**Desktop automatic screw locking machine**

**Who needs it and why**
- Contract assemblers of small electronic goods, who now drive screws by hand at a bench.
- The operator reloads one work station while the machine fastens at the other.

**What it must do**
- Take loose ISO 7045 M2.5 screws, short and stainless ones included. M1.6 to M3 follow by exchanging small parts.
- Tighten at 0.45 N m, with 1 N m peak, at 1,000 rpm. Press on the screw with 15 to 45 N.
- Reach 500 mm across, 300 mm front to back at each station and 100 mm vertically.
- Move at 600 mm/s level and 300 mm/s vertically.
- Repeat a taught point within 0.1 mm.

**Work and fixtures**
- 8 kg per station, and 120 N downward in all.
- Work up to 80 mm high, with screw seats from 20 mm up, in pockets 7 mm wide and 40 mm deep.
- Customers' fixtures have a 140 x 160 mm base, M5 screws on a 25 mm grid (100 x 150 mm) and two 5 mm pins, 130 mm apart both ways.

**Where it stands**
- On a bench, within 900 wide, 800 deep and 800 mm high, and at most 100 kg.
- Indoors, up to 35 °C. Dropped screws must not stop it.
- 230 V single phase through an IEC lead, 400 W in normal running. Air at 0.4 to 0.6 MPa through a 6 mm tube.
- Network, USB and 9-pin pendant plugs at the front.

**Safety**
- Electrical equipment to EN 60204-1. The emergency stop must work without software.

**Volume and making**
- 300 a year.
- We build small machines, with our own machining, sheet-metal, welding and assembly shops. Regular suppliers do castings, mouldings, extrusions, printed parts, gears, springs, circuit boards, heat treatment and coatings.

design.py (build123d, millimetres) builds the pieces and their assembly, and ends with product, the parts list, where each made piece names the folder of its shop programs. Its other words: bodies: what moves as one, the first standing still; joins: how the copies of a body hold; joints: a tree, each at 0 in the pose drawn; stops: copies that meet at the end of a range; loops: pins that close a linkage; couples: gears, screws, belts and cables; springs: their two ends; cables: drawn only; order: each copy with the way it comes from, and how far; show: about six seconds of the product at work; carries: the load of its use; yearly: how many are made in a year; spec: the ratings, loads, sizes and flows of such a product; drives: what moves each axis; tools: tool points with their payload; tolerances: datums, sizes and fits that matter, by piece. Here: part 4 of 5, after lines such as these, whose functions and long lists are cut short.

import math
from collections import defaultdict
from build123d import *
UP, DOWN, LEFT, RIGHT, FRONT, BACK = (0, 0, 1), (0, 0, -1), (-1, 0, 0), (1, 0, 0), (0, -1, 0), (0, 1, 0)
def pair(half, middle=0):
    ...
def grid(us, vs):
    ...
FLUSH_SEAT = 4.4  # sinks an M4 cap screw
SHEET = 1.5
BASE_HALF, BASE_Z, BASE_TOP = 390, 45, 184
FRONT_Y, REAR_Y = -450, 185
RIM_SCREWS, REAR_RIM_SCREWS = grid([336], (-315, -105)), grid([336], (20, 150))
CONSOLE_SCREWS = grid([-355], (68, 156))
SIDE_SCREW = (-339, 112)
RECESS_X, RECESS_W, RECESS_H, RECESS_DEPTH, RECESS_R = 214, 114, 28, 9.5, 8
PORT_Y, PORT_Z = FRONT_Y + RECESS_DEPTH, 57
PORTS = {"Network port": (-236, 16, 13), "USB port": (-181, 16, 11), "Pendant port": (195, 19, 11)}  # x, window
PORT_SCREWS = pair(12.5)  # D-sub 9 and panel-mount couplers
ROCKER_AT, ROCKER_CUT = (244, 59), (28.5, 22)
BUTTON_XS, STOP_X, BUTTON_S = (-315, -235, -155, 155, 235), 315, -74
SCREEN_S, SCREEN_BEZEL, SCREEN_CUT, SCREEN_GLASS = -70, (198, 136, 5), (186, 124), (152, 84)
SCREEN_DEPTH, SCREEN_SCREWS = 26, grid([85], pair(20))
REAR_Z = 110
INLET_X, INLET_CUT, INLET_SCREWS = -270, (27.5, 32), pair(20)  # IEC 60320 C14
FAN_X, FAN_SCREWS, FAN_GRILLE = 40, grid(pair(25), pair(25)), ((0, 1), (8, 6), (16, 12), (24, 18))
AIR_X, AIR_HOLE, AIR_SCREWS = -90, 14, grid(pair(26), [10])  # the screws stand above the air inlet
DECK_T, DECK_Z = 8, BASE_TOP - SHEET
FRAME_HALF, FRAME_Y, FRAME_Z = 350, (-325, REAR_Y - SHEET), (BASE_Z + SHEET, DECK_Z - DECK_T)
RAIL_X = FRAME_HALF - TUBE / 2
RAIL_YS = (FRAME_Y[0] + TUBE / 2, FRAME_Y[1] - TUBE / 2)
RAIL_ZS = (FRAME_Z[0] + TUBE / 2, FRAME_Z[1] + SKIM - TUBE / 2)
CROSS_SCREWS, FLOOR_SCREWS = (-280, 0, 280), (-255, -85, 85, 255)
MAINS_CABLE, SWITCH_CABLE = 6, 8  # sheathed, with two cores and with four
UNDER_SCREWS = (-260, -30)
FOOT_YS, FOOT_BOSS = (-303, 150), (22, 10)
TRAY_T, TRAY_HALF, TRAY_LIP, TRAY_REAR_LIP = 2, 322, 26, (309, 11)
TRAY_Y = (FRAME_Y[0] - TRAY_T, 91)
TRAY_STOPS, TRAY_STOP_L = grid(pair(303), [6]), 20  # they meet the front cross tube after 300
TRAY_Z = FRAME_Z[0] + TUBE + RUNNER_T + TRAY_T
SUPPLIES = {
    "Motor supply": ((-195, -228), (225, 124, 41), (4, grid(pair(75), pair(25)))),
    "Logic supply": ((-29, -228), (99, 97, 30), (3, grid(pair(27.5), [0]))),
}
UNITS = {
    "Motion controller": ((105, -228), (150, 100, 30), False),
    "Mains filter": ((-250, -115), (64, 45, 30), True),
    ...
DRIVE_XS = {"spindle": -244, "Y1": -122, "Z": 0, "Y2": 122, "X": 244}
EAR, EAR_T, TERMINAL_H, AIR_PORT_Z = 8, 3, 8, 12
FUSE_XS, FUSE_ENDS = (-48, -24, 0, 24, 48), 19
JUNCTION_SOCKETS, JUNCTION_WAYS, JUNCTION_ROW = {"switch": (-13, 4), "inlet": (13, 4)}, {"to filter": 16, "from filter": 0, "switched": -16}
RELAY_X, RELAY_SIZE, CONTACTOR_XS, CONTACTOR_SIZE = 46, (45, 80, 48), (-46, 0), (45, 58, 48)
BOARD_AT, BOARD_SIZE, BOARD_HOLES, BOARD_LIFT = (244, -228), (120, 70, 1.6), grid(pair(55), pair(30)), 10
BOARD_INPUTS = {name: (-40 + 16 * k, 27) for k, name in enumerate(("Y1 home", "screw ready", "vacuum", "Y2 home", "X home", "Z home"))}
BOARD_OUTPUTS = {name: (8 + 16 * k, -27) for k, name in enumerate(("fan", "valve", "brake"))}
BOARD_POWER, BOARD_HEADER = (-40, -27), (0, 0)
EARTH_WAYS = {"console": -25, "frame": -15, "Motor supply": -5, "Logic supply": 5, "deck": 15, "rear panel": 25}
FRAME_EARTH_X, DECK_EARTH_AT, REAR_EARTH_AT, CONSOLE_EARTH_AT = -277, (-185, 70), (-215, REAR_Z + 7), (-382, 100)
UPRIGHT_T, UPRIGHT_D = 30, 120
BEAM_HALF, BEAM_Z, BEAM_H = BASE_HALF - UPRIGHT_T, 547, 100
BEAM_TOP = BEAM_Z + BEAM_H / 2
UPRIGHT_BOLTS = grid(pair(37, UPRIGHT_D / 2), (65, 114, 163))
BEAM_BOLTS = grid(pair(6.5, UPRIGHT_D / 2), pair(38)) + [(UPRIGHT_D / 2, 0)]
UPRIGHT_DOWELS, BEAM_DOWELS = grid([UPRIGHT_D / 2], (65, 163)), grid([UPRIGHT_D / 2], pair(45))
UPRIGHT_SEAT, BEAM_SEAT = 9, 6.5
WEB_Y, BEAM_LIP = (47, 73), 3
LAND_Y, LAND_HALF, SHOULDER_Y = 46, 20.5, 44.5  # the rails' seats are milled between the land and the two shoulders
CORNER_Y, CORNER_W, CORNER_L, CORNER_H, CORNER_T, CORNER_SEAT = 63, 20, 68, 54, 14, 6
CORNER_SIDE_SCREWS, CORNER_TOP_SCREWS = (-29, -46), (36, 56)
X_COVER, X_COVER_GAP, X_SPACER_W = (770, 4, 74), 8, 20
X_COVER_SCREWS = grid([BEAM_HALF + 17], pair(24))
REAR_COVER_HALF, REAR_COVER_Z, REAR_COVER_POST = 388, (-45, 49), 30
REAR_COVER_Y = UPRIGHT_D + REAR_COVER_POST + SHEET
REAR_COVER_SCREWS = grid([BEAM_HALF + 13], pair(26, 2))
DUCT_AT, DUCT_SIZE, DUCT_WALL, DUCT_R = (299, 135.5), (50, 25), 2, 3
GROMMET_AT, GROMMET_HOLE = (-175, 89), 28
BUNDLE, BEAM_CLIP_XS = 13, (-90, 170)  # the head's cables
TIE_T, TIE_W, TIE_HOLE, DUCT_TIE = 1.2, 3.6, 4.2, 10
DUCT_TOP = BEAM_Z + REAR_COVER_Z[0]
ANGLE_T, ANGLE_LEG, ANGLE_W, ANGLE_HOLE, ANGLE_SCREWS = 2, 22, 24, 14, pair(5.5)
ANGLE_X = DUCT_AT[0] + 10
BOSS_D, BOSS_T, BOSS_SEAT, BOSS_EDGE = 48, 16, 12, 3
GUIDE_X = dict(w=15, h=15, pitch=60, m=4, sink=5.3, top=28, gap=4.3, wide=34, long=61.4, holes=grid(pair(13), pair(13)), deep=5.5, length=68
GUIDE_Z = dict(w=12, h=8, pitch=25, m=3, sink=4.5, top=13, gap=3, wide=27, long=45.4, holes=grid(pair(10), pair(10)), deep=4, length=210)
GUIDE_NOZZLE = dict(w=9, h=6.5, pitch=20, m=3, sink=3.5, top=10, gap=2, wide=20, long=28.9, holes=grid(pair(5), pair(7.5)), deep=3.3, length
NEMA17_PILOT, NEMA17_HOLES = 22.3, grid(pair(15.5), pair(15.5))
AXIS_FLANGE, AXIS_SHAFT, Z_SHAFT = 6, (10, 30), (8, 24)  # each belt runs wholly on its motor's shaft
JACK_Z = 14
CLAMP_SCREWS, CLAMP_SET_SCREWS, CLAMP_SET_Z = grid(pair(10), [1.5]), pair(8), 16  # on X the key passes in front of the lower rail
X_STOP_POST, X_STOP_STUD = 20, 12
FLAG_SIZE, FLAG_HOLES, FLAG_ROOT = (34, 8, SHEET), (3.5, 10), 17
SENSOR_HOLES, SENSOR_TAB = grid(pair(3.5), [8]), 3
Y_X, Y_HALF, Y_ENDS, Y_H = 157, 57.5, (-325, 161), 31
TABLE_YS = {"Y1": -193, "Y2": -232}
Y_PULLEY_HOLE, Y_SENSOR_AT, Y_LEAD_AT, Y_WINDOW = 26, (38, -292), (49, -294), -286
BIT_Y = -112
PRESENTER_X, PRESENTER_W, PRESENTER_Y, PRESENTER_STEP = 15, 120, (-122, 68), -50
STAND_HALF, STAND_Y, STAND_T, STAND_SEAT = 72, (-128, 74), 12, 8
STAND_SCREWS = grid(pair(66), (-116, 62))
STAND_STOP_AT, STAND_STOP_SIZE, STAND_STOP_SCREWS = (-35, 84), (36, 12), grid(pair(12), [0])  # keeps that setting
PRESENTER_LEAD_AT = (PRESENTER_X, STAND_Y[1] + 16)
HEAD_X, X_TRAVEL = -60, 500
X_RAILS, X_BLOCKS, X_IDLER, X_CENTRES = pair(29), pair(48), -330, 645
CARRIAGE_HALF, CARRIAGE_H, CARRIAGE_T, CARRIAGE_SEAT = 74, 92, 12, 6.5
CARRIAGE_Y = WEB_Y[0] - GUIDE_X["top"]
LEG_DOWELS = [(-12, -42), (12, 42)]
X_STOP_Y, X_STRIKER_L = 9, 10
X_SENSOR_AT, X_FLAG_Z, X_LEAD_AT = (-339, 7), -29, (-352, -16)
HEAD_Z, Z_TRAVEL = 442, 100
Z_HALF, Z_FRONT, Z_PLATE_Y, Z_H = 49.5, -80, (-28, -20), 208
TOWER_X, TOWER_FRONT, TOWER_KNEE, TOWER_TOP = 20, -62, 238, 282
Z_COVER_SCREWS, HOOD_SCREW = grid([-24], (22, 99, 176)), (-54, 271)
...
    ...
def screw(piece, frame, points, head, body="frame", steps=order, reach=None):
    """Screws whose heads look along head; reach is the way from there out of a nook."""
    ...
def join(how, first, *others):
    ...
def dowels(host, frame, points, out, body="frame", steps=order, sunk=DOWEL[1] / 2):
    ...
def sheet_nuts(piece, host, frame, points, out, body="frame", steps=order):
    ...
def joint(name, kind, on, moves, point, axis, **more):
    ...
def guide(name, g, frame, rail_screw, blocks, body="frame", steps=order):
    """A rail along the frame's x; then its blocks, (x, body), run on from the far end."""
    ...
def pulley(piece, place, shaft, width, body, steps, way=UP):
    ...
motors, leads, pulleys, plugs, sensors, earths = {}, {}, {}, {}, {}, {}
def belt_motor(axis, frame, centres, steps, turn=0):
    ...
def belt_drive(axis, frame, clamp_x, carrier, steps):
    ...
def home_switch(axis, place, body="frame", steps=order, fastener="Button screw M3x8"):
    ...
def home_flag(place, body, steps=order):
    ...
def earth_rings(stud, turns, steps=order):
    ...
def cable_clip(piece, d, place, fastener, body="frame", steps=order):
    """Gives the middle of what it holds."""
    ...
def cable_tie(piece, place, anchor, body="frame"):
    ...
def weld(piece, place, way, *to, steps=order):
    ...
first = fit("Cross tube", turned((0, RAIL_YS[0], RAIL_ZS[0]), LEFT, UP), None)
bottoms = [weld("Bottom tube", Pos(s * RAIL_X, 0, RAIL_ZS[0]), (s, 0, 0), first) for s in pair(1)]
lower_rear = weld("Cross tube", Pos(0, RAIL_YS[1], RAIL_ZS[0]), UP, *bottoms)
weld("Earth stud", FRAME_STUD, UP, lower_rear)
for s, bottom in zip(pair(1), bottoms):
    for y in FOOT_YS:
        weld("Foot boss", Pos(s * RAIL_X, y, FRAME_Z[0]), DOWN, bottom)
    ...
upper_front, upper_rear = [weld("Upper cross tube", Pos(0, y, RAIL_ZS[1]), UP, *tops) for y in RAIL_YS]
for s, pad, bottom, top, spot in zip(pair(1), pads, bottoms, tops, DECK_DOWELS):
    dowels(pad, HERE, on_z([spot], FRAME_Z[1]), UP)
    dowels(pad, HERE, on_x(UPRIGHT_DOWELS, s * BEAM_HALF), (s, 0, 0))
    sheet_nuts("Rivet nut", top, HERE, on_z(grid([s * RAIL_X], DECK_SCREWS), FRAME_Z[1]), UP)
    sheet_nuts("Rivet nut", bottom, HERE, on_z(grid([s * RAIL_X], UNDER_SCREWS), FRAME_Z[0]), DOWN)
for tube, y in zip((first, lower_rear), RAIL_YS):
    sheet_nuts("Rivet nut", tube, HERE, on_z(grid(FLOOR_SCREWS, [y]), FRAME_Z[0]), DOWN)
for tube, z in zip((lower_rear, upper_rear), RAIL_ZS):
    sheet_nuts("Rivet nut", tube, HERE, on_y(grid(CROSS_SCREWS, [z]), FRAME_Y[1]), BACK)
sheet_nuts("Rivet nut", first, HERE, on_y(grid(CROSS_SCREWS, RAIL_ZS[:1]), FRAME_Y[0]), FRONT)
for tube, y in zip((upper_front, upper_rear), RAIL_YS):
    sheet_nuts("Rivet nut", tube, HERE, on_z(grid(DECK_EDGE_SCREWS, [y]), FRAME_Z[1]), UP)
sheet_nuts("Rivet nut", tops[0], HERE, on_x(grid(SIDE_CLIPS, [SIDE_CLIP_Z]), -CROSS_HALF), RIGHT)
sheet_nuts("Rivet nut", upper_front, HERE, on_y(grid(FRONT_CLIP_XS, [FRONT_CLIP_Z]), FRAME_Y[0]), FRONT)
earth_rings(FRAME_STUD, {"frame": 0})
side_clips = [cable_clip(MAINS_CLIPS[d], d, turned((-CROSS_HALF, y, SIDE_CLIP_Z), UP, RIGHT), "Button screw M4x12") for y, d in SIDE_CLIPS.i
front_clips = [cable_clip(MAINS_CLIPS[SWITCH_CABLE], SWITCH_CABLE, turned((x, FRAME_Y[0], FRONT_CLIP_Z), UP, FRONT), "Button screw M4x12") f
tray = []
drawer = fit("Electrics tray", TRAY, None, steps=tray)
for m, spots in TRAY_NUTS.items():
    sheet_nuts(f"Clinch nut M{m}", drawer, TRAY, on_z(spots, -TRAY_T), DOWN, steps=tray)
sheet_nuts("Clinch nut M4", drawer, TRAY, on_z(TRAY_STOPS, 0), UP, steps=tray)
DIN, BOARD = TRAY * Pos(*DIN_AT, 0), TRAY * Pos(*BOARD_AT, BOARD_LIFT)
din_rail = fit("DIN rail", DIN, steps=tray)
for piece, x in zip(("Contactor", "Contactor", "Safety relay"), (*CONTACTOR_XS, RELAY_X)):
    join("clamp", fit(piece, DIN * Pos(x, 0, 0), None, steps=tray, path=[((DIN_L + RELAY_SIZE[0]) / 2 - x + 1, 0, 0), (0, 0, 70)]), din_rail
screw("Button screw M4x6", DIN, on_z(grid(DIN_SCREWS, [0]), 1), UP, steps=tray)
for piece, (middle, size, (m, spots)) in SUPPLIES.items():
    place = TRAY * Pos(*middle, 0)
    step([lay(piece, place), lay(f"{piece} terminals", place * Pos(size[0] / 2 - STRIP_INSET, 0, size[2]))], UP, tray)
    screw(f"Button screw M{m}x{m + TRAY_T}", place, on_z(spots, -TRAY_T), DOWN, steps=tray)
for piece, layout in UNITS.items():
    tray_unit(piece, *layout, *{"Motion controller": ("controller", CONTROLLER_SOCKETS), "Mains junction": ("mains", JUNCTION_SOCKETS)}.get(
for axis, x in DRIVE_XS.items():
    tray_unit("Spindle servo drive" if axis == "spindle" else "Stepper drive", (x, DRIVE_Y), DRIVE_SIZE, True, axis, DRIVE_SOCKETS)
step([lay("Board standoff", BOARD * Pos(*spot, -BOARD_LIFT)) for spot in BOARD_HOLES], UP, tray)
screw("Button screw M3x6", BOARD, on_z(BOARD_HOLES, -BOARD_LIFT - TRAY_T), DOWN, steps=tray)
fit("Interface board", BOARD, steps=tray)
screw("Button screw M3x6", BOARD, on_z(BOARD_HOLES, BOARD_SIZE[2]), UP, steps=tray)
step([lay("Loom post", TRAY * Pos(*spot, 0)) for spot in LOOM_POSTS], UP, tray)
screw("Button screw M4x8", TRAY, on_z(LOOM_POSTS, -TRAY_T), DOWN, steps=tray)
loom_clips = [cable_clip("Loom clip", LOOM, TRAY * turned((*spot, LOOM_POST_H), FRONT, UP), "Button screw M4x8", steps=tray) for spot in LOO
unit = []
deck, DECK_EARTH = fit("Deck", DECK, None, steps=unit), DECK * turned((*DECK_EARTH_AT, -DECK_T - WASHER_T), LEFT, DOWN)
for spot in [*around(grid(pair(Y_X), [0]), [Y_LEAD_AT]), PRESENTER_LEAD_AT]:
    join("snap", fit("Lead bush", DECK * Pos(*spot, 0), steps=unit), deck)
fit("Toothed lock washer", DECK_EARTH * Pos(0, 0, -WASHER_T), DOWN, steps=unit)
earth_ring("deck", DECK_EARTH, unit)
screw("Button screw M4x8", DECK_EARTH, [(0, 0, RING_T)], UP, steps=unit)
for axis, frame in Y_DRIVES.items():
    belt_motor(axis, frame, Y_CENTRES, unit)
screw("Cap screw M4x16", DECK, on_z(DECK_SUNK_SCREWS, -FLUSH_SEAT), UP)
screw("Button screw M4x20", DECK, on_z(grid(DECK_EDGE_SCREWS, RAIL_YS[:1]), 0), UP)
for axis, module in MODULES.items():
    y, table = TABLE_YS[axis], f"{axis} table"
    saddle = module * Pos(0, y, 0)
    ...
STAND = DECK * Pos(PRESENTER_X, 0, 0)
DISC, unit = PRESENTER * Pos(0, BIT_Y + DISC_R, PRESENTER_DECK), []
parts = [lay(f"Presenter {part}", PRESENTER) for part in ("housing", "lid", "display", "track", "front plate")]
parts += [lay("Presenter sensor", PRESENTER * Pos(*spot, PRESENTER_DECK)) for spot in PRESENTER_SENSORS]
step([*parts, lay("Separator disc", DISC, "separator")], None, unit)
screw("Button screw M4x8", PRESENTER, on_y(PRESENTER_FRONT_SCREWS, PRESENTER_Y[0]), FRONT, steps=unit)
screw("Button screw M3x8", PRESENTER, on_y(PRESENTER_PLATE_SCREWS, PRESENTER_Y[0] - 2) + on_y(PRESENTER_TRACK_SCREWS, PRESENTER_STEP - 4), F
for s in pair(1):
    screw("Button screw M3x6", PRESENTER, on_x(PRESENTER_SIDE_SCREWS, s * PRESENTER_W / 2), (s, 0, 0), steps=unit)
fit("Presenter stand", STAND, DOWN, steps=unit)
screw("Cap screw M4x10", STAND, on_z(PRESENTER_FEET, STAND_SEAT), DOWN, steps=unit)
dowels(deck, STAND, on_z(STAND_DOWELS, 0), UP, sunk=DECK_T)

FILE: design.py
STAND_STOP, unit = STAND * Pos(*STAND_STOP_AT, 0), []
ADJUSTER = STAND * facing((STAND_STOP_AT[0], STAND_Y[1], STAND_T / 2), BACK)
fit("Presenter stop", STAND_STOP, None, steps=unit)
fit("Nut M4", STAND_STOP * facing((0, STAND_STOP_SIZE[1] / 2, STAND_T / 2), BACK), BACK, steps=unit)
screw("Cap screw M4x25", ADJUSTER, [(0, 0, 25)], UP, steps=unit)
fit_group("presenter stop", unit, UP, 40)
screw("Cap screw M4x10", STAND_STOP, on_z(STAND_STOP_SCREWS, STAND_T - STAND_SEAT), UP)
screw("Cap screw M4x10", STAND, on_z(STAND_SCREWS, STAND_T - STAND_SEAT), UP)
joint("separator", "hinge", "frame", "separator", at(DISC), UP)

# Beam, built on the bench
X_DRIVE, CARRIAGE, beam = BEAM * turned((X_IDLER, LAND_Y, 0), RIGHT, FRONT), BEAM * Pos(HEAD_X, 0, 0), []
web = fit("Beam", BEAM, None, steps=beam)
for piece, y, out in zip(("Lead bush", "Lead grommet"), (LAND_Y, WEB_Y[1]), (FRONT, BACK)):
    join("snap", fit(piece, BEAM * facing(on_y([X_LEAD_AT], y)[0], out), out, steps=beam, travel=60), web)
for s in pair(1):
    dowels(web, BEAM, on_x(BEAM_DOWELS, s * BEAM_HALF), (s, 0, 0), steps=beam)

for z in X_RAILS:
    guide("X", GUIDE_X, BEAM * turned((0, WEB_Y[0], z), RIGHT, FRONT), "Cap screw M4x16", [(HEAD_X + x, "head") for x in X_BLOCKS], steps=beam)
belt_motor("X", X_DRIVE, X_CENTRES, beam, 90)
belt_drive("X", X_DRIVE, HEAD_X - X_IDLER, "head", beam)
dowels(fit("X carriage", CARRIAGE, FRONT, "head", beam), CARRIAGE, on_y(LEG_DOWELS, Z_PLATE_Y[1]), FRONT, "head", beam)
screw("Cap screw M4x16", CARRIAGE, on_y(CARRIAGE_BLOCK_SCREWS, CARRIAGE_Y - CARRIAGE_T), FRONT, "head", beam)
screw("Cap screw M3x16", CARRIAGE, on_y(CLAMP_SCREWS, CARRIAGE_Y - CARRIAGE_T + CARRIAGE_SEAT), FRONT, "head", beam)
home_flag(CARRIAGE * turned((FLAG_ROOT - CARRIAGE_HALF, CARRIAGE_Y - CARRIAGE_T, X_FLAG_Z), LEFT, FRONT), "head", beam)
home_switch("X", BEAM * turned((*X_SENSOR_AT, BEAM_LIP - BEAM_H / 2), BACK, UP), steps=beam, fastener="Button screw M3x6")
joint("X", "slide", "frame", "head", at(CARRIAGE, (0, CARRIAGE_Y, 0)), RIGHT, range=pair(X_TRAVEL / 2, -HEAD_X))

# Gantry
for s, piece in zip(pair(1), ("Left upright", "Right upright")):
    stop, unit = BEAM * facing((s * BEAM_HALF, X_STOP_Y, 0), (-s, 0, 0)), []
    fit(piece, Pos(s * BEAM_HALF, 0, 0), None, steps=unit)
    fit("Stop post", stop, (-s, 0, 0), steps=unit)
    fit("Rubber buffer", stop * Pos(0, 0, X_STOP_POST), (-s, 0, 0), steps=unit)
    fit_group(piece.lower(), unit, (s, 0, 0), 60)
    screw("Cap screw M8x30", HERE, on_x(UPRIGHT_BOLTS, s * (BASE_HALF - UPRIGHT_SEAT)), (s, 0, 0))
    if s < 0:
        fit_group("beam", beam, RIGHT, 60)
    screw("Cap screw M6x35", BEAM, on_x(BEAM_BOLTS, s * (BASE_HALF - BEAM_SEAT)), (s, 0, 0))
    corner = turned((s * BEAM_HALF, CORNER_Y, BEAM_TOP - BEAM_H), (-s, 0, 0), UP)
    fit("Corner bracket", corner, DOWN)
    screw("Cap screw M5x16", corner, [(CORNER_T - CORNER_SEAT, 0, z) for z in CORNER_SIDE_SCREWS], RIGHT, reach=(0, 150, 0))
    screw("Cap screw M5x16", corner, [(x, 0, CORNER_SEAT - CORNER_T) for x in CORNER_TOP_SCREWS], DOWN, reach=(0, 150, 0))
BOSS = BEAM * facing((-BASE_HALF, LAND_Y - JACK_Z, 0), LEFT)
fit("Tension boss", BOSS, LEFT)
screw("Cap screw M4x50", BOSS, [(0, 0, BOSS_T - BOSS_SEAT)], UP)
for s in pair(1):
    fit("Cover spacer", BEAM * Pos(s * X_COVER_SCREWS[0][0], 0, 0), FRONT)
fit("Beam front cover", BEAM * Pos(0, -X_COVER_GAP, 0), FRONT)
screw("Button screw M4x20", BEAM, on_y(mirrored(X_COVER_SCREWS), -X_COVER_GAP - X_COVER[1]), FRONT)

# Z axis
SCREW, Z_MOTOR, unit = HEAD * Pos(*SCREW_AT, 0), HEAD * Pos(*Z_MOTOR_AT, MOTOR_PLATE_Z[0]), []
fit("Z plate", HEAD, None, "head", unit)
fit("Lower bearing block", HEAD, FRONT, "head", unit)
screw("Cap screw M4x16", HEAD, on_y(grid(BLOCK_SCREW_XS, [LOWER_SCREW_Z]), Z_PLATE_Y[1]), BACK, "head", unit)
fit("Z buffer", HEAD * Pos(*LOWER_BUFFER_AT, LOWER_BLOCK_Z[1]), UP, "head", unit)
guide("Z", GUIDE_Z, HEAD * turned((0, Z_RAIL_Y, Z_RAIL_Z), UP, FRONT), "Cap screw M3x8", [(Z_BLOCKS["float"] - Z_RAIL_Z, "driver"), (Z_BLOCKS["drive"] - Z_RAIL_Z, "Z slide")], "head", unit)
fit_group("Z plate", unit, FRONT, 40)
screw("Cap screw M4x12", HEAD, on_y(Z_PLATE_SCREWS, Z_PLATE_Y[0] + FLUSH_SEAT), FRONT, "head")


def bearing(name, place, way, fixed, turning, steps=order, travel=40):
    return step([lay(f"{name} outer ring", place, fixed), lay(f"{name} inner ring", place, turning)], way, steps, travel)


unit = []
ball_screw, ball_nut = step([lay("Ball screw", SCREW, "Z screw"), lay("Ball nut", SCREW * Pos(0, 0, BRACKET_Z[1]), "Z slide")], None, unit)
fit("Nut bracket", HEAD, DOWN, "Z slide", unit, 160)
screw("Button screw M4x20", HEAD, on_z(NUT_SCREWS, BRACKET_Z[1] + NUT_FLANGE), UP, "Z slide", unit)
home_flag(HEAD * turned((BRACKET_ARM_X, BRACKET_FRONT, Z_SENSOR_Z), BACK, LEFT), "Z slide", unit)
join("press", ball_screw, bearing("Floating bearing", SCREW * Pos(0, 0, FLOATING_Z), DOWN, "head", "Z screw", unit)[1])
home_switch("Z", HEAD * turned((Z_FLAG_X, Z_PLATE_Y[0], Z_SENSOR_Z), RIGHT, FRONT), "head")
fit_group("ball screw", unit, UP, 220)
screw("Cap screw M3x16", HEAD, on_y(around([(0, Z_BLOCKS["drive"])], GUIDE_Z["holes"]), RAM_Y[0] + RAM_SEAT), FRONT, "Z slide")
hose_clip = cable_clip("Tube clip", 4, HEAD * turned((BRACKET_ARM_X, *HOSE_CLIP_AT), UP, LEFT), "Button screw M4x8", "Z slide")
unit = []
upper_block = fit("Upper bearing block", HEAD, None, "head", unit)
fit("Z buffer", HEAD * facing((*UPPER_BUFFER_AT, UPPER_BLOCK_Z[0]), DOWN), DOWN, "head", unit)
fit_group("upper bearing block", unit, UP, 80)
screw("Cap screw M4x16", HEAD, on_y(grid(BLOCK_SCREW_XS, [UPPER_SCREW_Z]), Z_PLATE_Y[1]), BACK, "head")
for z in (BEARINGS_Z, BEARINGS_Z + FIXED_BEARING[2]):
    outer, inner = bearing("Fixed bearing", SCREW * Pos(0, 0, z), UP, "head", "Z screw", travel=50)
    join("press", upper_block, outer)
    join("press", ball_screw, inner)
fit("Bearing retainer", HEAD * Pos(0, 0, UPPER_BLOCK_Z[1]), UP, "head")
screw("Button screw M3x8", HEAD, on_z(RETAINER_SCREWS, UPPER_BLOCK_Z[1] + RETAINER_T), UP, "head")
fit("Lock ring", SCREW * Pos(0, 0, UPPER_BLOCK_Z[1]), UP, "Z screw")
fit("Lock nut", SCREW * Pos(0, 0, UPPER_BLOCK_Z[1] + LOCK_RING), UP, "Z screw")
unit = []
motors["Z"] = step([lay("Z motor", Z_MOTOR, "head"), lay("Z motor shaft", Z_MOTOR, "Z rotor"), lay("Z brake and encoder", Z_MOTOR, "head")], None, unit)[:2]
motor_pulley = pulley("Z motor pulley", HEAD * Pos(*Z_MOTOR_AT, Z_BELT_Z), Z_SHAFT[0], Z_BELT_W, "Z rotor", unit)
fit("Z motor plate", HEAD, UP, "head", unit)
screw("Cap screw M3x12", HEAD, on_z(around([Z_MOTOR_AT], NEMA17_HOLES), MOTOR_PLATE_Z[1]), UP, "head", unit)
fit_group("Z motor", unit, UP, 120)
screw("Cap screw M4x16", HEAD, on_z(grid(BLOCK_SCREW_XS, [Z_PLATE_MIDDLE]), MOTOR_PLATE_Z[1]), UP, "head")
screw_pulley = pulley("Z screw pulley", SCREW * turned((0, 0, Z_BELT_Z), RIGHT, DOWN), 6, Z_BELT_W, "Z screw", order, DOWN)
z_belt = fit("Z belt", SCREW * Location((0, 0, Z_BELT_Z), (0, 0, 90 + Z_BELT_TURN)), None, "head", in_place="wound")  # endless, and laid on while the motor is slack
joint("Z", "slide", "head", "Z slide", at(HEAD, (0, RAM_Y[1], Z_BLOCKS["drive"])), UP, range=(-Z_TRAVEL, 0))  # over the presenter the controller ends it at the pickup
joint("Z screw", "hinge", "head", "Z screw", at(SCREW, (0, 0, BEARINGS_Z)), UP)
joint("Z motor", "hinge", "head", "Z rotor", at(Z_MOTOR), UP)
couples.append({"follows": "Z screw", "drive": "Z", "ratio": -360 / SCREW_LEAD, "between": [ball_screw, ball_nut], "unit": True})
couples.append({"follows": "Z motor", "drive": "Z screw", "ratio": 1, "between": [motor_pulley, screw_pulley], "belt": z_belt})

# Driver, built on the bench
spindle, driver = [], []
shaft = fit("Spindle", DRIVER, None, "spindle", spindle)
join("glue", shaft, fit("Cross pin", DRIVER * facing((-4, *CROSS_PIN_AT), RIGHT), RIGHT, "spindle", spindle))
fit("Latch ball", DRIVER * Pos(BALL_X, 0, BALL_Z), RIGHT, "spindle", spindle)
fit("Chuck sleeve", DRIVER, DOWN, "chuck sleeve", spindle)
fit("Chuck spring", DRIVER * Pos(0, 0, CHUCK_CLIP_Z), DOWN, "spindle", spindle)
join("snap", fit("Shaft circlip", DRIVER * Pos(0, 0, CHUCK_CLIP_Z - SHAFT_RING[2]), DOWN, "spindle", spindle), shaft)
rings = [bearing("Spindle bearing", DRIVER * Pos(0, 0, SPINDLE_BEARING_ZS[0]), UP, "driver", "spindle", spindle)]
fit("Bearing spacer", DRIVER * Pos(0, 0, SPINDLE_BEARING_ZS[0] + SPINDLE_BEARING[2]), UP, "driver", spindle)
rings.append(bearing("Spindle bearing", DRIVER * Pos(0, 0, SPINDLE_BEARING_ZS[1]), UP, "driver", "spindle", spindle))
join("snap", fit("Shaft circlip", DRIVER * Pos(0, 0, NOSE_SHOULDER_Z), UP, "spindle", spindle), shaft)
flange = fit("Driver flange", DRIVER, None, "driver", driver)
nose = fit("Driver nose", DRIVER, DOWN, "driver", driver)
fit_group("spindle", spindle, DOWN, 40, driver)
join("press", nose, flange)
join("press", shaft, *[inner for _, inner in rings])
join("snap", fit("Bore circlip", DRIVER * Pos(0, 0, SPINDLE_BEARING_ZS[0] - BORE_RING[2]), DOWN, "driver", driver), nose)
GEAR, DRIVER_CAP = DRIVER * Pos(0, 0, FLANGE_T), DRIVER * Pos(0, 0, FLANGE_T + HOUSING_L)
SOCKET = DRIVER_CAP * Pos(0, 0, SOCKET_SEAT[1])
PLUG = SOCKET * Pos(0, 0, PLUG_Z)
motors["spindle"] = step([lay("Spindle gear motor", GEAR, "driver"), lay("Gear motor output", GEAR, "spindle")], UP, driver)
screw("Cap screw M3x12", DRIVER, on_z(GEAR_SCREWS, GEAR_SEAT), DOWN, "driver", driver)
fit("Driver housing", GEAR, UP, "driver", driver, 110)
fit("Driver mount", DRIVER, DOWN, "driver", driver)
screw("Cap screw M3x30", DRIVER, on_z(DRIVER_SCREWS, -MOUNT_T), DOWN, "driver", driver)
unit = []
fit("Driver cap", DRIVER_CAP, None, "driver", unit)
fit("Driver socket", SOCKET, DOWN, "driver", unit)  # with its pigtail soldered on
fit("Driver socket nut", DRIVER_CAP * Pos(0, 0, DRIVER_CAP_T), UP, "driver", unit)
join("press", motors["spindle"][0], fit("Driver motor plug", GEAR, UP, "driver", driver))
fit_group("driver cap", unit, UP, 40, driver)
screw("Countersunk screw M3x8", DRIVER_CAP, on_z(DRIVER_SCREWS, DRIVER_CAP_T), UP, "driver", driver)
joint("spindle", "hinge", "driver", "spindle", at(DRIVER), DOWN)
joint("chuck", "slide", "spindle", "chuck sleeve", at(DRIVER, (0, 0, BALL_Z)), UP, range=(-SLEEVE_PULL, 0))

# Floats and nozzle
FLOAT_SEAT_AT, NOZZLE_SEAT_AT, VACUUM = HEAD * Pos(*FLOAT_AT, FLOAT_SPRING_Z), DRIVER * Pos(0, NOZZLE_POST_Y, SEAT_Z[1]), DRIVER * Rot(0, 0, VACUUM_TURN)
unit = []
dowels(fit("Ram", HEAD, None, "driver", unit), HEAD, on_z(MOUNT_DOWELS, RAM_Z[0]), DOWN, "driver", unit)
fit("Float spring", FLOAT_SEAT_AT, UP, "driver", unit)
fit_group("ram", unit, DOWN, 40)
screw("Cap screw M3x16", HEAD, on_y(around([(0, Z_BLOCKS["float"])], GUIDE_Z["holes"]), RAM_Y[0] + RAM_SEAT), FRONT, "driver")
fit("Float post", HEAD * Pos(*FLOAT_AT, FLOAT_POST_Z), UP, "driver", travel=70)
guide("Nozzle", GUIDE_NOZZLE, HEAD * turned((0, RAM_Y[0], RAM_Z[0] + NOZZLE_RAIL_Z), UP, FRONT), "Cap screw M3x8", [(NOZZLE_BLOCK_Z - NOZZLE_RAIL_Z, "nozzle")], "driver")
fit("Nozzle slide", DRIVER, FRONT, "nozzle")
screw("Button screw M3x8", DRIVER, on_y(SLIDE_SCREWS, SLIDE_Y[0]), FRONT, "nozzle")
fit_group("driver", driver, DOWN, 70)
screw("Cap screw M4x16", HEAD, on_z(MOUNT_SCREWS, RAM_Z[0] - MOUNT_T + FLUSH_SEAT), DOWN, "driver", reach=(-400, 0, 0))
join("snap", fit("Bit", DRIVER, DOWN, "spindle"), "Latch ball-1")  # it goes in and out with the sleeve pulled down, and is locked when that springs back
unit = []
fit("Vacuum head", VACUUM, None, "nozzle", unit)
fit("Guide bush", DRIVER * Pos(0, 0, VACUUM_WEB[1]), UP, "nozzle", unit)
fit("Nozzle seat", DRIVER, UP, "nozzle", unit)
screw("Set screw M4x6", DRIVER, [(-VACUUM_SPIGOT / 2 + 0.02 - 6, 0, SEAT_MIDDLE)], LEFT, "nozzle", unit)
fit("Suction tube", VACUUM, DOWN, "nozzle", unit)
screw("Set screw M4x6", VACUUM, [(0, -TUBE_STEPS[0][0] / 2 - 6, VACUUM_SCREW_Z)], FRONT, "nozzle", unit)
fit("Nozzle stop post", DRIVER * Pos(0, NOZZLE_STOP_Y, SEAT_Z[1]), UP, "nozzle", unit)
FITTING = VACUUM * facing((0, VACUUM_FLAT, VACUUM_PORT_Z), BACK)
fit("Hose fitting", FITTING, toward(FITTING, UP), "nozzle", unit)
fit_group("nozzle", unit, DOWN, 90)
screw("Cap screw M3x10", DRIVER, on_y(grid(SEAT_SCREWS, [SEAT_MIDDLE]), SLIDE_Y[1]), BACK, "nozzle")
fit("Nozzle spring", NOZZLE_SEAT_AT, RIGHT, "nozzle")
fit("Nozzle post", DRIVER * facing((0, NOZZLE_POST_Y, SEAT_Z[0]), DOWN), DOWN, "driver", travel=60)
joint("driver float", "slide", "Z slide", "driver", at(HEAD, (0, RAM_Y[1], Z_BLOCKS["float"])), UP, range=(0, FLOAT))
joint("nozzle float", "slide", "driver", "nozzle", at(DRIVER, (0, SLIDE_Y[1], NOZZLE_BLOCK_Z)), UP, range=(0, NOZZLE_FLOAT))
fit("Z cover", HEAD, UP, "head", travel=300)
unit = []
sheet_nuts("Clinch nut M3", fit("Z hood", HEAD, None, "head", unit), HEAD, on_x([HOOD_SCREW], Z_HALF - SHEET), LEFT, "head", unit)
fit_group("Z hood", unit, UP, 80)
screw("Button screw M3x6", HEAD, on_x(HOOD_SIDE_SCREWS, TOWER_X - SHEET), LEFT, "head")
screw("Button screw M3x6", HEAD, on_x([*Z_COVER_SCREWS, HOOD_SCREW], Z_HALF + SHEET), RIGHT, "head")
*lower, upper = on_x(Z_COVER_SCREWS, -Z_HALF - SHEET)
screw("Button screw M3x6", HEAD, lower, LEFT, "head")
driver_clip = cable_clip("Driver cable clip", DRIVER_CABLE, HEAD * turned(upper, UP, LEFT) * Rot(0, 0, -DRIVER_CLIP_TILT), "Button screw M3x8", "head")
fit_unit(["Driver plug ring", "Driver plug"], PLUG, UP, "driver")


# Cable chain
def chain_headings(travel):
    """Each link's direction when the head has moved by travel: 0 on the lower run, 180 on the upper."""
    start, count = LINKS / 3, 5
    for _ in range(40):
        headings = [180 * min(max((k + 0.5 - start) / count, 0), 1) for k in range(LINKS)]
        count *= CHAIN_RISE / sum(LINK * math.sin(math.radians(h)) for h in headings)
        start += (HEAD_X + CHAIN_MOVING_X + travel - CHAIN_FIXED_X - sum(LINK * math.cos(math.radians(h)) for h in headings)) / (2 * LINK)
    return headings


def chain_bends(travel):
    headings = chain_headings(travel)
    return [b - a for a, b in zip([0, *headings], headings)]


unit = []
sheet_nuts("Clinch nut M3", fit("Chain bracket", HEAD, None, "head", unit), HEAD, [(CHAIN_MOVING_X - s, CHAIN_Y, CHAIN_BRACKET_Z + CHAIN_BRACKET_T) for s in CHAIN_END_HOLES], UP, "head", unit)
fit_group("chain bracket", unit, BACK, 40)
screw("Button screw M3x8", HEAD, on_y(grid(CHAIN_BRACKET_SCREWS, [sum(MOTOR_PLATE_Z) / 2]), MOTOR_PLATE_REAR + CHAIN_BRACKET_T), BACK, "head")
chain = [("frame", Pos(CHAIN_FIXED_X - LINK, CHAIN_Y, BEAM_TOP + LINK_H / 2))]
MOVING_END = Location((HEAD_X + CHAIN_MOVING_X, CHAIN_Y, BEAM_TOP + LINK_H / 2 + CHAIN_RISE), (0, 180, 0))
fixed_end = fit("Chain fixed end", chain[0][1])
screw("Countersunk screw M3x8", chain[0][1], [(LINK - s, 0, CHAIN_FLOOR - LINK_H / 2) for s in CHAIN_END_HOLES], UP)
moving_end = fit("Chain moving end", MOVING_END, BACK, "head")
screw("Countersunk screw M3x6", MOVING_END, [(s, 0, CHAIN_FLOOR - LINK_H / 2) for s in CHAIN_END_HOLES], UP, "head")
for k, (heading, bend) in enumerate(zip(chain_headings(0), chain_bends(0)), 1):
    before, pin = chain[-1][0], at(chain[-1][1], (LINK, 0, 0))
    chain.append((f"link {k}", Location(pin, (0, -heading, 0))))
    fit("Chain link", chain[-1][1], None, f"link {k}", in_place="opened")
    joint(f"link {k}", "hinge", before, f"link {k}", pin, FRONT, range=(-bend - (k > 1), LINK_BEND - bend), limp=True)
TONGUE_X, TONGUE_Z = CHAIN_TONGUE[0] - TIE_W, CHAIN_FLOOR - LINK_H / 2
cable_tie("Chain cable tie", chain[0][1] * turned((-TONGUE_X, 0, TONGUE_Z), BACK, UP), fixed_end)
cable_tie("Chain cable tie", MOVING_END * turned((LINK + TONGUE_X, 0, TONGUE_Z), BACK, UP), moving_end, "head")

# Duct, clips and the rear cover of the beam
DUCT, unit = DECK * Pos(*DUCT_AT, 0), []
DUCT_FOOT, DUCT_HEAD = Pos(ANGLE_X, DUCT_AT[1] + DUCT_SIZE[1] / 2, DECK_Z), turned((DUCT_AT[0] + DUCT_SIZE[0] / 2, DUCT_AT[1], DUCT_TOP), BACK, DOWN)
duct = fit("Cable duct", DUCT, None, steps=unit)
for angle in (DUCT_FOOT, DUCT_HEAD):
    weld("Duct bracket", angle, toward(angle, BACK), duct, steps=unit)
fit_group("duct", unit, BACK, 90)
screw("Button screw M4x8", DUCT_FOOT, on_z(grid(ANGLE_SCREWS, [ANGLE_HOLE]), ANGLE_T), UP)
BUNDLE_TIE = turned((DUCT_AT[0] - DUCT_SIZE[0] / 2, DUCT_AT[1], DUCT_TOP - DUCT_TIE), BACK, RIGHT)
cable_tie("Duct cable tie", BUNDLE_TIE, duct)
beam_clips = [cable_clip("Cable clip", BUNDLE, BEAM * turned((x, WEB_Y[1], 0), UP, BACK), "Button screw M5x10") for x in BEAM_CLIP_XS]
step([lay("Cover standoff", BEAM * facing(p, BACK)) for p in on_y(mirrored(REAR_COVER_SCREWS), UPRIGHT_D)], BACK)
unit = []
rear_cover = fit("Beam rear cover", BEAM, None, steps=unit)
sheet_nuts("Clinch nut M4", rear_cover, DUCT_HEAD, on_z(grid(ANGLE_SCREWS, [ANGLE_HOLE]), -SHEET), DOWN, steps=unit)
join("snap", fit("Grommet", BEAM * Pos(*GROMMET_AT, REAR_COVER_Z[1]), steps=unit), rear_cover)  # it rides on the cables, and the cover's slot snaps over it
fit_group("beam rear cover", unit, BACK, 90)
screw("Button screw M4x8", BEAM, on_y(mirrored(REAR_COVER_SCREWS), REAR_COVER_Y), BACK)
screw("Button screw M4x6", DUCT_HEAD, on_z(grid(ANGLE_SCREWS, [ANGLE_HOLE]), ANGLE_T), UP, reach=(0, 100, 0))

# The tray slides in under its keepers, and the machine's leads are plugged to it while the sides and the rear are open
fit_group("tray", tray, FRONT, TRAY_Y[1] - TRAY_Y[0] + 20)
screw("Button screw M4x12", HERE, on_y(grid(CROSS_SCREWS, RAIL_ZS[:1]), TRAY_Y[0]), FRONT)
step([lay("Tray stop", TRAY * facing(p, DOWN)) for p in on_z(TRAY_STOPS, -TRAY_T)], DOWN)

# Covers of the base
for s, piece in zip(pair(1), ("Left side cover", "Right side cover")):
    fit(piece, HERE, (s, 0, 0), travel=80)
    screw("Button screw M4x8", HERE, [(s * x, y, BASE_TOP) for x, y in RIM_SCREWS], UP)
    step([lay("Toothed lock washer", facing(p, DOWN)) for p in on_z(grid([s * RAIL_X], UNDER_SCREWS), BASE_Z)], DOWN, travel=15)  # they earth the cover through its paint
    screw("Button screw M4x12", HERE, on_z(grid([s * RAIL_X], UNDER_SCREWS), BASE_Z - WASHER_T), DOWN)
    screw("Button screw M3x6", HERE, on_x([SIDE_SCREW], s * BASE_HALF), (s, 0, 0))
    fit("Rear rim", sided(s, DECK_Z + SHEET / 2))
    screw("Button screw M4x8", HERE, [(s * x, y, BASE_TOP) for x, y in REAR_RIM_SCREWS], UP)

# Rear panel
INLET, REGULATOR = [turned((x, REAR_Y, REAR_Z), LEFT, BACK) for x in (INLET_X, AIR_X)]
FAN, unit = turned((FAN_X, REAR_Y - SHEET, REAR_Z), RIGHT, FRONT), []
rear_panel, REAR_STUD = fit("Rear panel", HERE, None, steps=unit), turned(on_y([REAR_EARTH_AT], REAR_Y - SHEET)[0], LEFT, FRONT)
weld("Earth stud", REAR_STUD, FRONT, rear_panel, steps=unit)
sheet_nuts("Clinch nut M3", rear_panel, HERE, on_y(REAR_NUTS, REAR_Y - SHEET), FRONT, steps=unit)
earth_rings(REAR_STUD, {"inlet": 0, "rear panel": 180}, unit)
for piece, place, spots in (("Mains inlet", INLET, grid(INLET_SCREWS, [0])), ("Air regulator", REGULATOR, AIR_SCREWS)):
    fit(piece, place, BACK, steps=unit)
    screw("Button screw M3x8", place, on_z(spots, 3), UP, steps=unit)
join("press", "Mains inlet-1", fit("Inlet boot", INLET, FRONT, steps=unit))
fit_unit(["Fan frame", "Fan rotor"], FAN, FRONT, steps=unit)
screw("Cap screw M3x30", FAN, on_z(FAN_SCREWS, -SHEET), DOWN, steps=unit)
step([lay("Nut M3", FAN * Pos(*spot, FAN_T)) for spot in FAN_SCREWS], FRONT, unit)
fit_group("rear panel", unit, BACK, 80)
screw("Button screw M4x12", HERE, on_y(grid(CROSS_SCREWS, RAIL_ZS), REAR_Y), BACK)

# Console: TIG stitch welded, filled, ground flush and coated before its controls go in
unit = []
skirt = fit("Console skirt", HERE, None, steps=unit)
port_plates, CONSOLE_STUD = [], turned((SHEET - BASE_HALF, *CONSOLE_EARTH_AT), DOWN, RIGHT)
weld("Earth stud", CONSOLE_STUD, RIGHT, skirt, steps=unit)
for x, piece in zip(pair(RECESS_X), ("Left port plate", "Right port plate")):
    hood = weld("Recess hood", Pos(x, PORT_Y, BASE_Z), BACK, skirt, steps=unit)
    port_plates.append(weld(piece, Pos(x, PORT_Y, BASE_Z), BACK, hood, steps=unit))
weld("Console panel", HERE, UP, skirt, steps=unit)
earth_rings(CONSOLE_STUD, {"console": 0}, unit)
OUT, IN, SCREEN, STOP = toward(PANEL, UP), toward(PANEL, DOWN), PANEL * Pos(0, SCREEN_S, 0), PANEL * Pos(STOP_X, BUTTON_S, 0)
for piece, (x, _, _) in PORTS.items():
    port = turned((x, PORT_Y, PORT_Z), RIGHT, FRONT)
    fit(piece, port, BACK, steps=unit)
    if piece == "Pendant port":
        step([lay("Jack post", port * Pos(s, 0, 0)) for s in PORT_SCREWS], FRONT, unit)
    else:
        screw("Button screw M3x6", port, on_z(grid(PORT_SCREWS, [0]), 0), UP, steps=unit)
ROCKER = turned((ROCKER_AT[0], PORT_Y, ROCKER_AT[1]), RIGHT, FRONT)
join("snap", fit_unit(["Mains switch", "Mains switch rocker"], ROCKER, FRONT, steps=unit)[0], port_plates[1])
join("press", "Mains switch-1", fit("Switch boot", ROCKER, BACK, steps=unit))
fit_unit(["Touch screen", "Screen glass"], SCREEN, OUT, steps=unit)
for turn in (0, 180):
    fit("Screen clamp", SCREEN * Rot(0, 0, turn), IN, steps=unit)
screw("Button screw M3x6", SCREEN, on_z(mirrored(SCREEN_SCREWS), -SCREEN_DEPTH - SHEET), DOWN, steps=unit)
step([lay("Push button", PANEL * Pos(x, BUTTON_S, 0)) for x in BUTTON_XS], OUT, unit)
step([lay("Button nut", PANEL * Pos(x, BUTTON_S, -SHEET - 3)) for x in BUTTON_XS], IN, unit)
fit_unit(["Emergency stop", "Emergency stop head"], STOP, OUT, steps=unit)
fit("Stop button nut", STOP * Pos(0, 0, -SHEET - 4), IN, steps=unit)
fit_group("console", unit, FRONT, 60)
for s in pair(1):
    screw("Button screw M4x8", HERE, on_x(CONSOLE_SCREWS, s * BASE_HALF), (s, 0, 0))

# Floor and feet
fit("Floor panel", Pos(0, 0, BASE_Z), DOWN)
screw("Button screw M4x12", HERE, on_z(grid(FLOOR_SCREWS, RAIL_YS), BASE_Z), DOWN)
for k, (x, y) in enumerate(grid(pair(RAIL_X), FOOT_YS), 1):
    unit = []
    fit_unit(["Levelling foot", "Foot pad"], Pos(x, y, 0), None, steps=unit)
    fit("Foot nut", Pos(x, y, FRAME_Z[0] - FOOT_BOSS[1] - 5), steps=unit)
    fit_group(f"foot {k}", unit, DOWN, 40)


# Cables and hoses
# What runs from tray to tray stays under z = 145, and so passes the frame's front tube; the machine's own leads are unplugged before the tray is drawn
cables, BEND = [], 3.7
BROWN, BLUE, EARTH, RED, DARK, SIGNAL, HOSE = "brown plastic", "blue plastic", "green-yellow plastic", "red plastic", "black rubber", "grey plastic", "#8fc0e8 plastic"
THIN, CORE, LEAD, STOP_LEAD, FLEX, AIR, MOTOR_CABLE = 1.5, 2.5, 2.5, 4, 4.5, 4, 7


def run(d, body, *corners):
    """A cable's way along corners that one body carries."""
    points = [Vector(p) for p in corners]
    ways = [(b - a).normalized() for a, b in zip(points, points[1:])]
    marks = [(points[0], ways[0])]
    for p, before, after in zip(points[1:], ways, ways[1:]):
        reach = BEND * d * math.tan(math.radians(before.get_angle(after) / 2))
        crown = p + (after - before).normalized() * (math.hypot(BEND * d, reach) - BEND * d)
        marks += [(p - before * reach, before), *[(crown, (before + after).normalized())] * (before.dot(after) < -0.1), (p + after * reach, after)]
    return [[body, tuple(p), tuple(way)] for p, way in [*marks, (points[-1], ways[-1])]]


def cable(d, finish, *runs):
    cables.append({"d": d, "finish": finish, "through": [mark for marks in runs for mark in marks]})


def loom(start, z, via, end):
    """Corners from a terminal to the height z, over the points via, and to the other terminal; None keeps in line with the nearer of the two."""
    near = lambda k: start if k < len(via) / 2 else end
    return [start, (*start[:2], z), *[(near(k)[0] if x is None else x, near(k)[1] if y is None else y, z) for k, (x, y) in enumerate(via)], (*end[:2], z), end]


def lane(y):
    return [(None, y), (None, y)]


def wire(d, finish, *corners):
    cable(d, finish, run(d, "frame", *corners))


def terminal(name, x=0, y=0):
    middle, size, _ = {**UNITS, **SUPPLIES}[name]
    return (middle[0] + x, middle[1] + y, TRAY_Z + size[2] + TERMINAL_H)


def strip(name):
    return {pole: terminal(name, SUPPLIES[name][1][0] / 2 - STRIP_INSET, y) for pole, y in zip(("+", "-", "adjust", "PE", "N", "L"), SUPPLY_TERMINALS)}


def air_port(name, side):
    return (*terminal(name, side * AIR_PORT)[:2], TRAY_Z + AIR_PORT_Z)


def relay(x, y):
    return at(DIN, (RELAY_X + x, y, RELAY_SIZE[2]))


def contactor(k, x, side):
    return at(DIN, (CONTACTOR_XS[k] + x, side * 22, CONTACTOR_SIZE[2]))


def junction(way, side):
    return terminal("Mains junction", JUNCTION_WAYS[way] + 4 * side, JUNCTION_ROW)


def clipped(start, u, v, end):
    """Along the loom's clips, u behind and v over their middle."""
    _, y, z = loom_clips[0]
    return loom(start, z + v, [(None, y + u), (end[0] + 22, y + u)], end)


V48, V24 = strip("Motor supply"), strip("Logic supply")
PADS = {name: at(BOARD, (*spot, BOARD_SIZE[2])) for name, spot in {**BOARD_INPUTS, **BOARD_OUTPUTS, "power": BOARD_POWER, "header": BOARD_HEADER}.items()}
BAR = {name: terminal("Earth bar", x) for name, x in EARTH_WAYS.items()}

# Mains: sheathed cables run in clips from the fused inlet to the tray, and from the tray to the two-pole switch and back
(x, _, z), end = side_clips[0], plugs["mains", "inlet"]
wire(MAINS_CABLE, DARK, at(INLET, (0, 0, -24)), (INLET_X, 112, REAR_Z), (x, 104, z), (x, -80, z), (*end[:2], z), end)
(x, y, z), (_, front, high), start, end = side_clips[2], front_clips[0], plugs["mains", "switch"], at(ROCKER, (0, 0, -ROCKER_DEPTH))
wire(SWITCH_CABLE, DARK, start, (*start[:2], z), (x, y + 35, z), (x, y - 15, z), (x, y - 45, z - 3), (x, front, z - 3), (-282, front, z - 3), (-255, front, high), (end[0], front, high), (end[0], -345, end[2]), end)

# On the tray: filter, switch, logic supply; the motor supply lies behind both contactors
for s, pole, finish in ((-1, "N", BLUE), (1, "L", BROWN)):
    wire(CORE, finish, *loom(junction("to filter", s), 126, [], terminal("Mains filter", FILTER_ENDS, FILTER_TERMINALS[s < 0])))
    wire(CORE, finish, *loom(terminal("Mains filter", -FILTER_ENDS, FILTER_TERMINALS[s > 0]), 126, [], junction("from filter", s)))
    wire(CORE, finish, *loom(junction("switched", s), 136, [(-200, -159 - 2 * s)], contactor(0, 6 * s - 10, -1)))
    wire(CORE, finish, *loom(contactor(0, 6 * s - 10, -1), 139, lane(-162 + 2 * s), V24[pole]))
    wire(CORE, finish, *loom(contactor(0, 6 * s - 10, 1), 137 + 2 * s, [], contactor(1, 6 * s - 10, 1)))
    wire(CORE, finish, *loom(contactor(1, 6 * s - 10, -1), 136, [(None, V48[pole][1])], V48[pole]))

# Earth: from the inlet to the rear panel's stud and the bar; from the bar to the frame, the deck, the console and both supplies
pin, (x, y, z) = at(INLET, (0, 7, -INLET_DEPTH)), earths["inlet"]
wire(CORE, EARTH, pin, (pin[0], pin[1] - 30, z), (x - 16, pin[1] - 30, z), (x - 16, y, z), (x, y, z))
x, y, z = earths["rear panel"]
wire(CORE, EARTH, (x, y, z), (x + 16, y, z), (x + 16, 110, z), (*BAR["rear panel"][:2], z), BAR["rear panel"])
x, y, z = earths["frame"]
wire(CORE, EARTH, *loom(BAR["frame"], 103, [], (x, y - 25, z)), (x, y, z))
wire(CORE, EARTH, BAR["deck"], (*BAR["deck"][:2], earths["deck"][2]), earths["deck"])
(x, y, z), (_, rear, _) = earths["console"], BAR["console"]
wire(CORE, EARTH, *loom(BAR["console"], 105, [], (-313, rear, 85)), (-313, -345, 85), (-340, y, z - 16), (x, y, z - 16), (x, y, z))
for name, x, y, z, end in (("Motor supply", -304, V48["PE"][1], 136, V48["PE"]), ("Logic supply", -300, -180, 132, V24["PE"])):
    wire(CORE, EARTH, BAR[name], (*BAR[name][:2], z - 26), (x, rear, z - 26), (x, -110, z - 26), (x, -160, z), (x, y, z), *[(end[0] - 30, y, z)] * (y != end[1]), (*end[:2], z), end)

# 48 V through the fuse block to the five drives; 24 V to the controller and the board
for s, pole, finish in ((-1, "+", RED), (1, "-", DARK)):
    wire(CORE, finish, *loom(V48[pole], 136, [(-30 - 3 * s, V48[pole][1]), (-30 - 3 * s, -155 + 3 * s)], terminal("Fuse block", FUSE_XS[s < 0], -FUSE_ENDS)))
    wire(CORE, finish, *loom(V24[pole], 131 - 2 * s, [(plugs["controller", "power"][0] - 3 * s, None)], at(Pos(-3 * s, 0, 0), plugs["controller", "power"])))
    wire(CORE, finish, *loom(V24[pole], 143, [], at(Pos(-2.5 * s, 0, 0), PADS["power"])))
for k, (axis, x) in enumerate(zip(DRIVE_XS, FUSE_XS)):
    start, end = terminal("Fuse block", x, FUSE_ENDS), plugs[axis, "power"]
    wire(FLEX, DARK, *(clipped(start, FLEX * (k - 0.5), -1, end) if k < 2 else loom(start, 140, [], end)))

# Stop circuit: the relay's contacts feed both contactors, whose mirror contacts it watches, the drives' enable line and the Z brake
for k, x in enumerate((-12, -6)):
    wire(LEAD, SIGNAL, *loom(relay(x, -30), 143 - 3 * k, [], contactor(k, 14, -1)))
wire(LEAD, SIGNAL, *clipped(relay(-18, 30), 0, 2.5, at(Pos(-4, 0, 0), plugs["spindle", "bus"])))
(plus, minus), (feed, back) = [[at(Pos(x + 1.25 * s, 0, 0), p) for s in pair(1)] for x, p in ((0, PADS["brake"]), (-5.5, plugs["Z", "motor"]))]
wire(THIN, RED, *loom(plus, 139, lane(-172), relay(6, -30)))
wire(THIN, RED, *loom(relay(6, 30), 144, [], feed))
wire(THIN, DARK, *loom(minus, 144, lane(-15), back))
wire(FLEX, SIGNAL, *loom(plugs["controller", "bus"], 134, lane(-85), plugs["X", "bus"]))
for a, b in zip(DRIVE_XS, list(DRIVE_XS)[1:]):
    wire(FLEX, SIGNAL, *loom(at(Pos(4, 0, 0), plugs[a, "bus"]), 134, lane(-3), at(Pos(-4, 0, 0), plugs[b, "bus"])))
wire(FLEX, SIGNAL, *loom(plugs["controller", "relay"], 142.5, [(None, relay(0, -30)[1])], relay(18, -30)))
wire(FLEX, SIGNAL, *loom(plugs["controller", "board"], 134, [(PADS["header"][0], None)], PADS["header"]))

# Console
for k, x in enumerate((*BUTTON_XS, STOP_X)):
    tag, behind = at(PANEL, (x, BUTTON_S, -BUTTON_DEPTH)), at(PANEL, (x, BUTTON_S, -BUTTON_DEPTH - 8))
    end = relay(-18, -30) if x == STOP_X else at(Pos(4 * (k % 3) - 4, 0, 0), plugs["controller", "left buttons" if x < 0 else "right buttons"])
    y = -297 + 2 * (k % 3)
    wire(STOP_LEAD if x == STOP_X else LEAD, SIGNAL, tag, behind, *loom((x, y, behind[2]), 138 + 3 * k, [(end[0], y)] * (abs(x - end[0]) > 20), end))
for name, (x, _, _) in PORTS.items():
    end, y = plugs["controller", name], -372 + 6 * (name == "USB port")
    wire(AIR, DARK, (x, PORT_Y + PORT_DEPTH, PORT_Z), (x, y, PORT_Z), (end[0], y, PORT_Z), (end[0], -300, 135), (*end[:2], 135), end)
x, y, z = at(SCREEN, (60, 35, -SCREEN_DEPTH - 12))
wire(AIR, DARK, at(SCREEN, (x, 35, -SCREEN_DEPTH)), (x, y, z), (x, -310, z), (plugs["controller", "screen"][0], -310, z), (*plugs["controller", "screen"][:2], z), plugs["controller", "screen"])

# Board: fan, valve, vacuum switch, presenter; Y motors and their home switches
x, y, z = at(FAN, (20, 27, FAN_T))
for corners in ([*loom(PADS["fan"], 168, lane(84), (x, y - 20, z)), (x, y, z)], loom(PADS["valve"], 128, lane(40), terminal("Solenoid valve"))):
    for s, finish in ((-1, RED), (1, DARK)):
        wire(THIN, finish, *[at(Pos(1.25 * s, 0, s * (0 < k < 5)), p) for k, p in enumerate(corners)])
wire(LEAD, SIGNAL, *loom(PADS["vacuum"], 124, lane(44), terminal("Vacuum ejector")))
wire(AIR, SIGNAL, *loom(PADS["screw ready"], 158, lane(-110), (*PRESENTER_LEAD_AT, DECK_Z + 35)), (PRESENTER_X, PRESENTER_Y[1], DECK_Z + 35))
for axis, module in MODULES.items():
    x, y, z = leads[axis]
    wire(MOTOR_CABLE, DARK, plugs[axis, "motor"], (*plugs[axis, "motor"][:2], 151), (x, y - 27, 151), (x, y - 27, z), leads[axis])
    bush, end = Vector(at(module, (*Y_LEAD_AT, SENSOR_TAB))), Vector(sensors[axis])
    crown = (bush + end) / 2 + Vector(UP) * (end - bush).length / 2
    cable(LEAD, SIGNAL, run(LEAD, "frame", *loom(PADS[f"{axis} home"], 162, lane(-170 if x < 0 else -160), tuple(bush))), [["frame", tuple(crown), tuple((end - bush).normalized())], ["frame", tuple(end), DOWN]])

# Air: regulator, valve, ejector; the vacuum line goes on through the filter
x, y, z = air_port("Solenoid valve", -1)
wire(AIR, HOSE, at(REGULATOR, (0, 0, -14)), (AIR_X, 145, REAR_Z), (AIR_X, 84, z), (AIR_X, y, z), (x, y, z))
wire(AIR, HOSE, air_port("Solenoid valve", 1), air_port("Vacuum ejector", -1))
wire(AIR, HOSE, air_port("Vacuum ejector", 1), air_port("Vacuum filter", -1))

# Up the duct to the X motor; the rest as one round bundle through the tie and the clips
wire(MOTOR_CABLE, DARK, *loom(plugs["X", "motor"], 143, [(leads["X"][0], None)], leads["X"]))
IN_BUNDLE = {"Z motor": (3, 0), "driver": (-3.5, 0), "vacuum": (-0.6, 4.4), "Z home": (1, -4.8), "X home": (-1.6, -4.6)}
IN_CHAIN = {"Z motor": 6.9, "Z home": 1.4, "vacuum": -2.4, "driver": -7.4}


def bundled(name, start, z, via):
    (u, v), (x, y, _), (left, right) = IN_BUNDLE[name], at(BUNDLE_TIE, (0, 0, DUCT_WALL + BUNDLE / 2)), beam_clips
    return [*loom(start, z, via, (x + v, y + u, right[2] + v)), (x - 42, y + u, right[2] + v), at(Pos(20, u, v), right), at(Pos(-15, u, v), left)]


x, y, z = X_LEAD_AT[0], GROMMET_AT[1], BEAM_Z + X_LEAD_AT[1]
wire(LEAD, SIGNAL, *bundled("X home", PADS["X home"], 155, []), (x, y, z), (*sensors["X"][:2], z), sensors["X"])


def to_head(d, name, below, x, *corners):
    """On through the grommet and the chain, and over the head from x."""
    offset, (left, middle), top = IN_CHAIN[name], GROMMET_AT, BEAM_TOP + LINK_H / 2
    y, z = CHAIN_Y + offset, CHAIN_BRACKET_Z - LINK_H / 2
    fixed = run(d, "frame", *below, (left, middle + offset, below[-1][2]), (left, middle + offset, top + 28), (CHAIN_FIXED_X - LINK - 20, y, top), at(chain[0][1], (LINK / 2, offset, 0)))
    rolling = [[body, at(place, (LINK / 2, offset, 0)), toward(place, RIGHT)] for body, place in chain[1:]]
    return fixed + rolling + on_head(d, "head", (CHAIN_MOVING_X - LINK / 2, y, z), (x, y, z), *corners)


def on_head(d, body, *corners):
    return run(d, body, *[at(HEAD, p) for p in corners])


x, y, z = at(HEAD.inverse() * Z_MOTOR, Z_MOTOR_LEAD)
cable(MOTOR_CABLE, DARK, to_head(MOTOR_CABLE, "Z motor", bundled("Z motor", plugs["Z", "motor"], 143, lane(70)), -25, (-25, y, z), (x, y, z)))
x, y, z = at(HEAD.inverse(), sensors["Z"])
cable(LEAD, SIGNAL, to_head(LEAD, "Z home", bundled("Z home", PADS["Z home"], 158, []), -42.5, (-42.5, 5, 194), (-42.5, -42, 194), (x, -42, z), (x, y, z)))
x, y, z = air_port("Vacuum filter", 1)
below = [(x, y, z), *bundled("vacuum", (x + 18, y, z), 125, lane(32))]
(x, y, z), elbow = at(HEAD.inverse(), hose_clip), at(FITTING, (0, 0, FITTING_L + 20))
front, rear = pair(19, y)
cable(AIR, HOSE, to_head(AIR, "vacuum", below, -37, (-37, 5, 189), (-37, -30, 189), (-46, -63, 189), (-46, -63, 10), (x, rear, 10), (x, rear, 27)),
      on_head(AIR, "Z slide", (x, rear, z - 17), (x, rear, z), (x, front, z), (x, front, z - 17)), run(AIR, "nozzle", at(Pos(0, 0, 20), elbow), elbow, at(FITTING, (0, 0, FITTING_L))))
through_clip = [at(Location(at(HEAD.inverse(), driver_clip), (DRIVER_CLIP_TILT, 0, 0)), (0, s, 0)) for s in (75, -5)]
cable(DRIVER_CABLE, "#0c9a5a rubber", to_head(DRIVER_CABLE, "driver", bundled("driver", plugs["spindle", "motor"], 151, lane(60)), -12, (-12, 58, 215), *through_clip),
      [["driver", at(HEAD, (-97, -85, 237)), (0, -0.25, 1)], ["driver", at(PLUG, (-38, 7, PLUG_H + 38)), (1, -0.2, 0)], ["driver", at(PLUG, (0, 0, PLUG_H)), DOWN]])
# The pigtail lies in one turn under the cap, long enough to be plugged with the cap held aside
PIGTAIL = [((5, 0, 108), RIGHT), ((11, 15, 106), (-0.7, 0.7, 0)), ((-13.5, 13.5, 103), (-0.7, -0.7, -0.1)), ((-13.5, -13.5, 99), (0.7, -0.7, -0.1)), ((0, -19, 97), RIGHT), ((MOTOR_PLUG_X, -MOTOR_PLUG[1] / 2, 95), BACK)]
cable(3, DARK, [["driver", at(GEAR, p), way] for p, way in PIGTAIL])


show, head_at = [], 0


def traverse(x, seconds, **tables):
    """The head runs to x, and the chain rolls after it, link by link; tables are (from, to)."""
    global head_at
    start, head_at = head_at, x - HEAD_X
    count = math.ceil(abs(head_at - start) / 10)
    for share in [k / count for k in range(1, count + 1)]:
        travel = start + (head_at - start) * share
        links = {f"link {k}": now - drawn for k, (now, drawn) in enumerate(zip(chain_bends(travel)[:-1], chain_bends(0)), 1)}
        show.append({"move": {"X": travel, **{name: a + (b - a) * share for name, (a, b) in tables.items()}, **links}, "seconds": seconds / count, "steady": True})


def stroke(z, seconds, down={}, up={}):
    show.append({"move": {"Z": z, **down}, "seconds": seconds})
    show.append({"move": {"Z": 0, **up}, "seconds": 0.4})


TIP = at(DRIVER, (0, 0, TUBE_STEPS[-1][2]))
PICKUP = at(DISC)[2] + 3.3 - TIP[2]
Y1_IN, Y2_IN = BIT_Y - TABLE_YS["Y1"] + 50, BIT_Y - TABLE_YS["Y2"] + 50
traverse(PRESENTER_X, 0.5, Y1=(0, Y1_IN))
stroke(PICKUP, 0.4)
traverse(-Y_X, 0.6, separator=(0, 90))
stroke(-Z_TRAVEL, 0.8, {"spindle": 1440})
traverse(PRESENTER_X, 0.6, Y1=(Y1_IN, -30), Y2=(0, Y2_IN))
stroke(PICKUP, 0.4)
traverse(Y_X, 0.5, separator=(90, 180))
stroke(-Z_TRAVEL, 0.8, {"spindle": 2880})


def copies(piece, shape):
    return [place * shape for place in places[piece]]


if __name__ == "__main__":
    assembly = Compound(children=[
        *copies("Bottom tube", make_bottom_tube()),  # Bottom tube
        *copies("Top tube", make_top_tube()),  # Top tube
        *copies("Cross tube", make_cross_tube()),  # Cross tube
        *copies("Upper cross tube", make_upper_cross_tube()),  # Upper cross tube
        *copies("Frame post", make_frame_post()),  # Frame post
        *copies("Upright pad", make_upright_pad()),  # Upright pad
        *copies("Foot boss", make_foot_boss()),  # Foot boss
        *copies("Tray runner", make_tray_runner()),  # Tray runner
        *copies("Tray spacer", make_tray_spacer()),  # Tray spacer
        *copies("Tray keeper", make_tray_keeper()),  # Tray keeper
        *copies("Console bracket", make_console_bracket()),  # Console bracket
        *copies("Electrics tray", make_electrics_tray()),  # Electrics tray
        *copies("Deck", make_deck()),  # Deck
        *copies("Left side cover", make_left_side_cover()),  # Left side cover
        *copies("Right side cover", make_right_side_cover()),  # Right side cover
        *copies("Rear rim", make_rear_rim()),  # Rear rim
        *copies("Rear panel", make_rear_panel()),  # Rear panel
        *copies("Floor panel", make_floor_panel()),  # Floor panel

        *copies("Console panel", make_console_panel()),  # Console panel
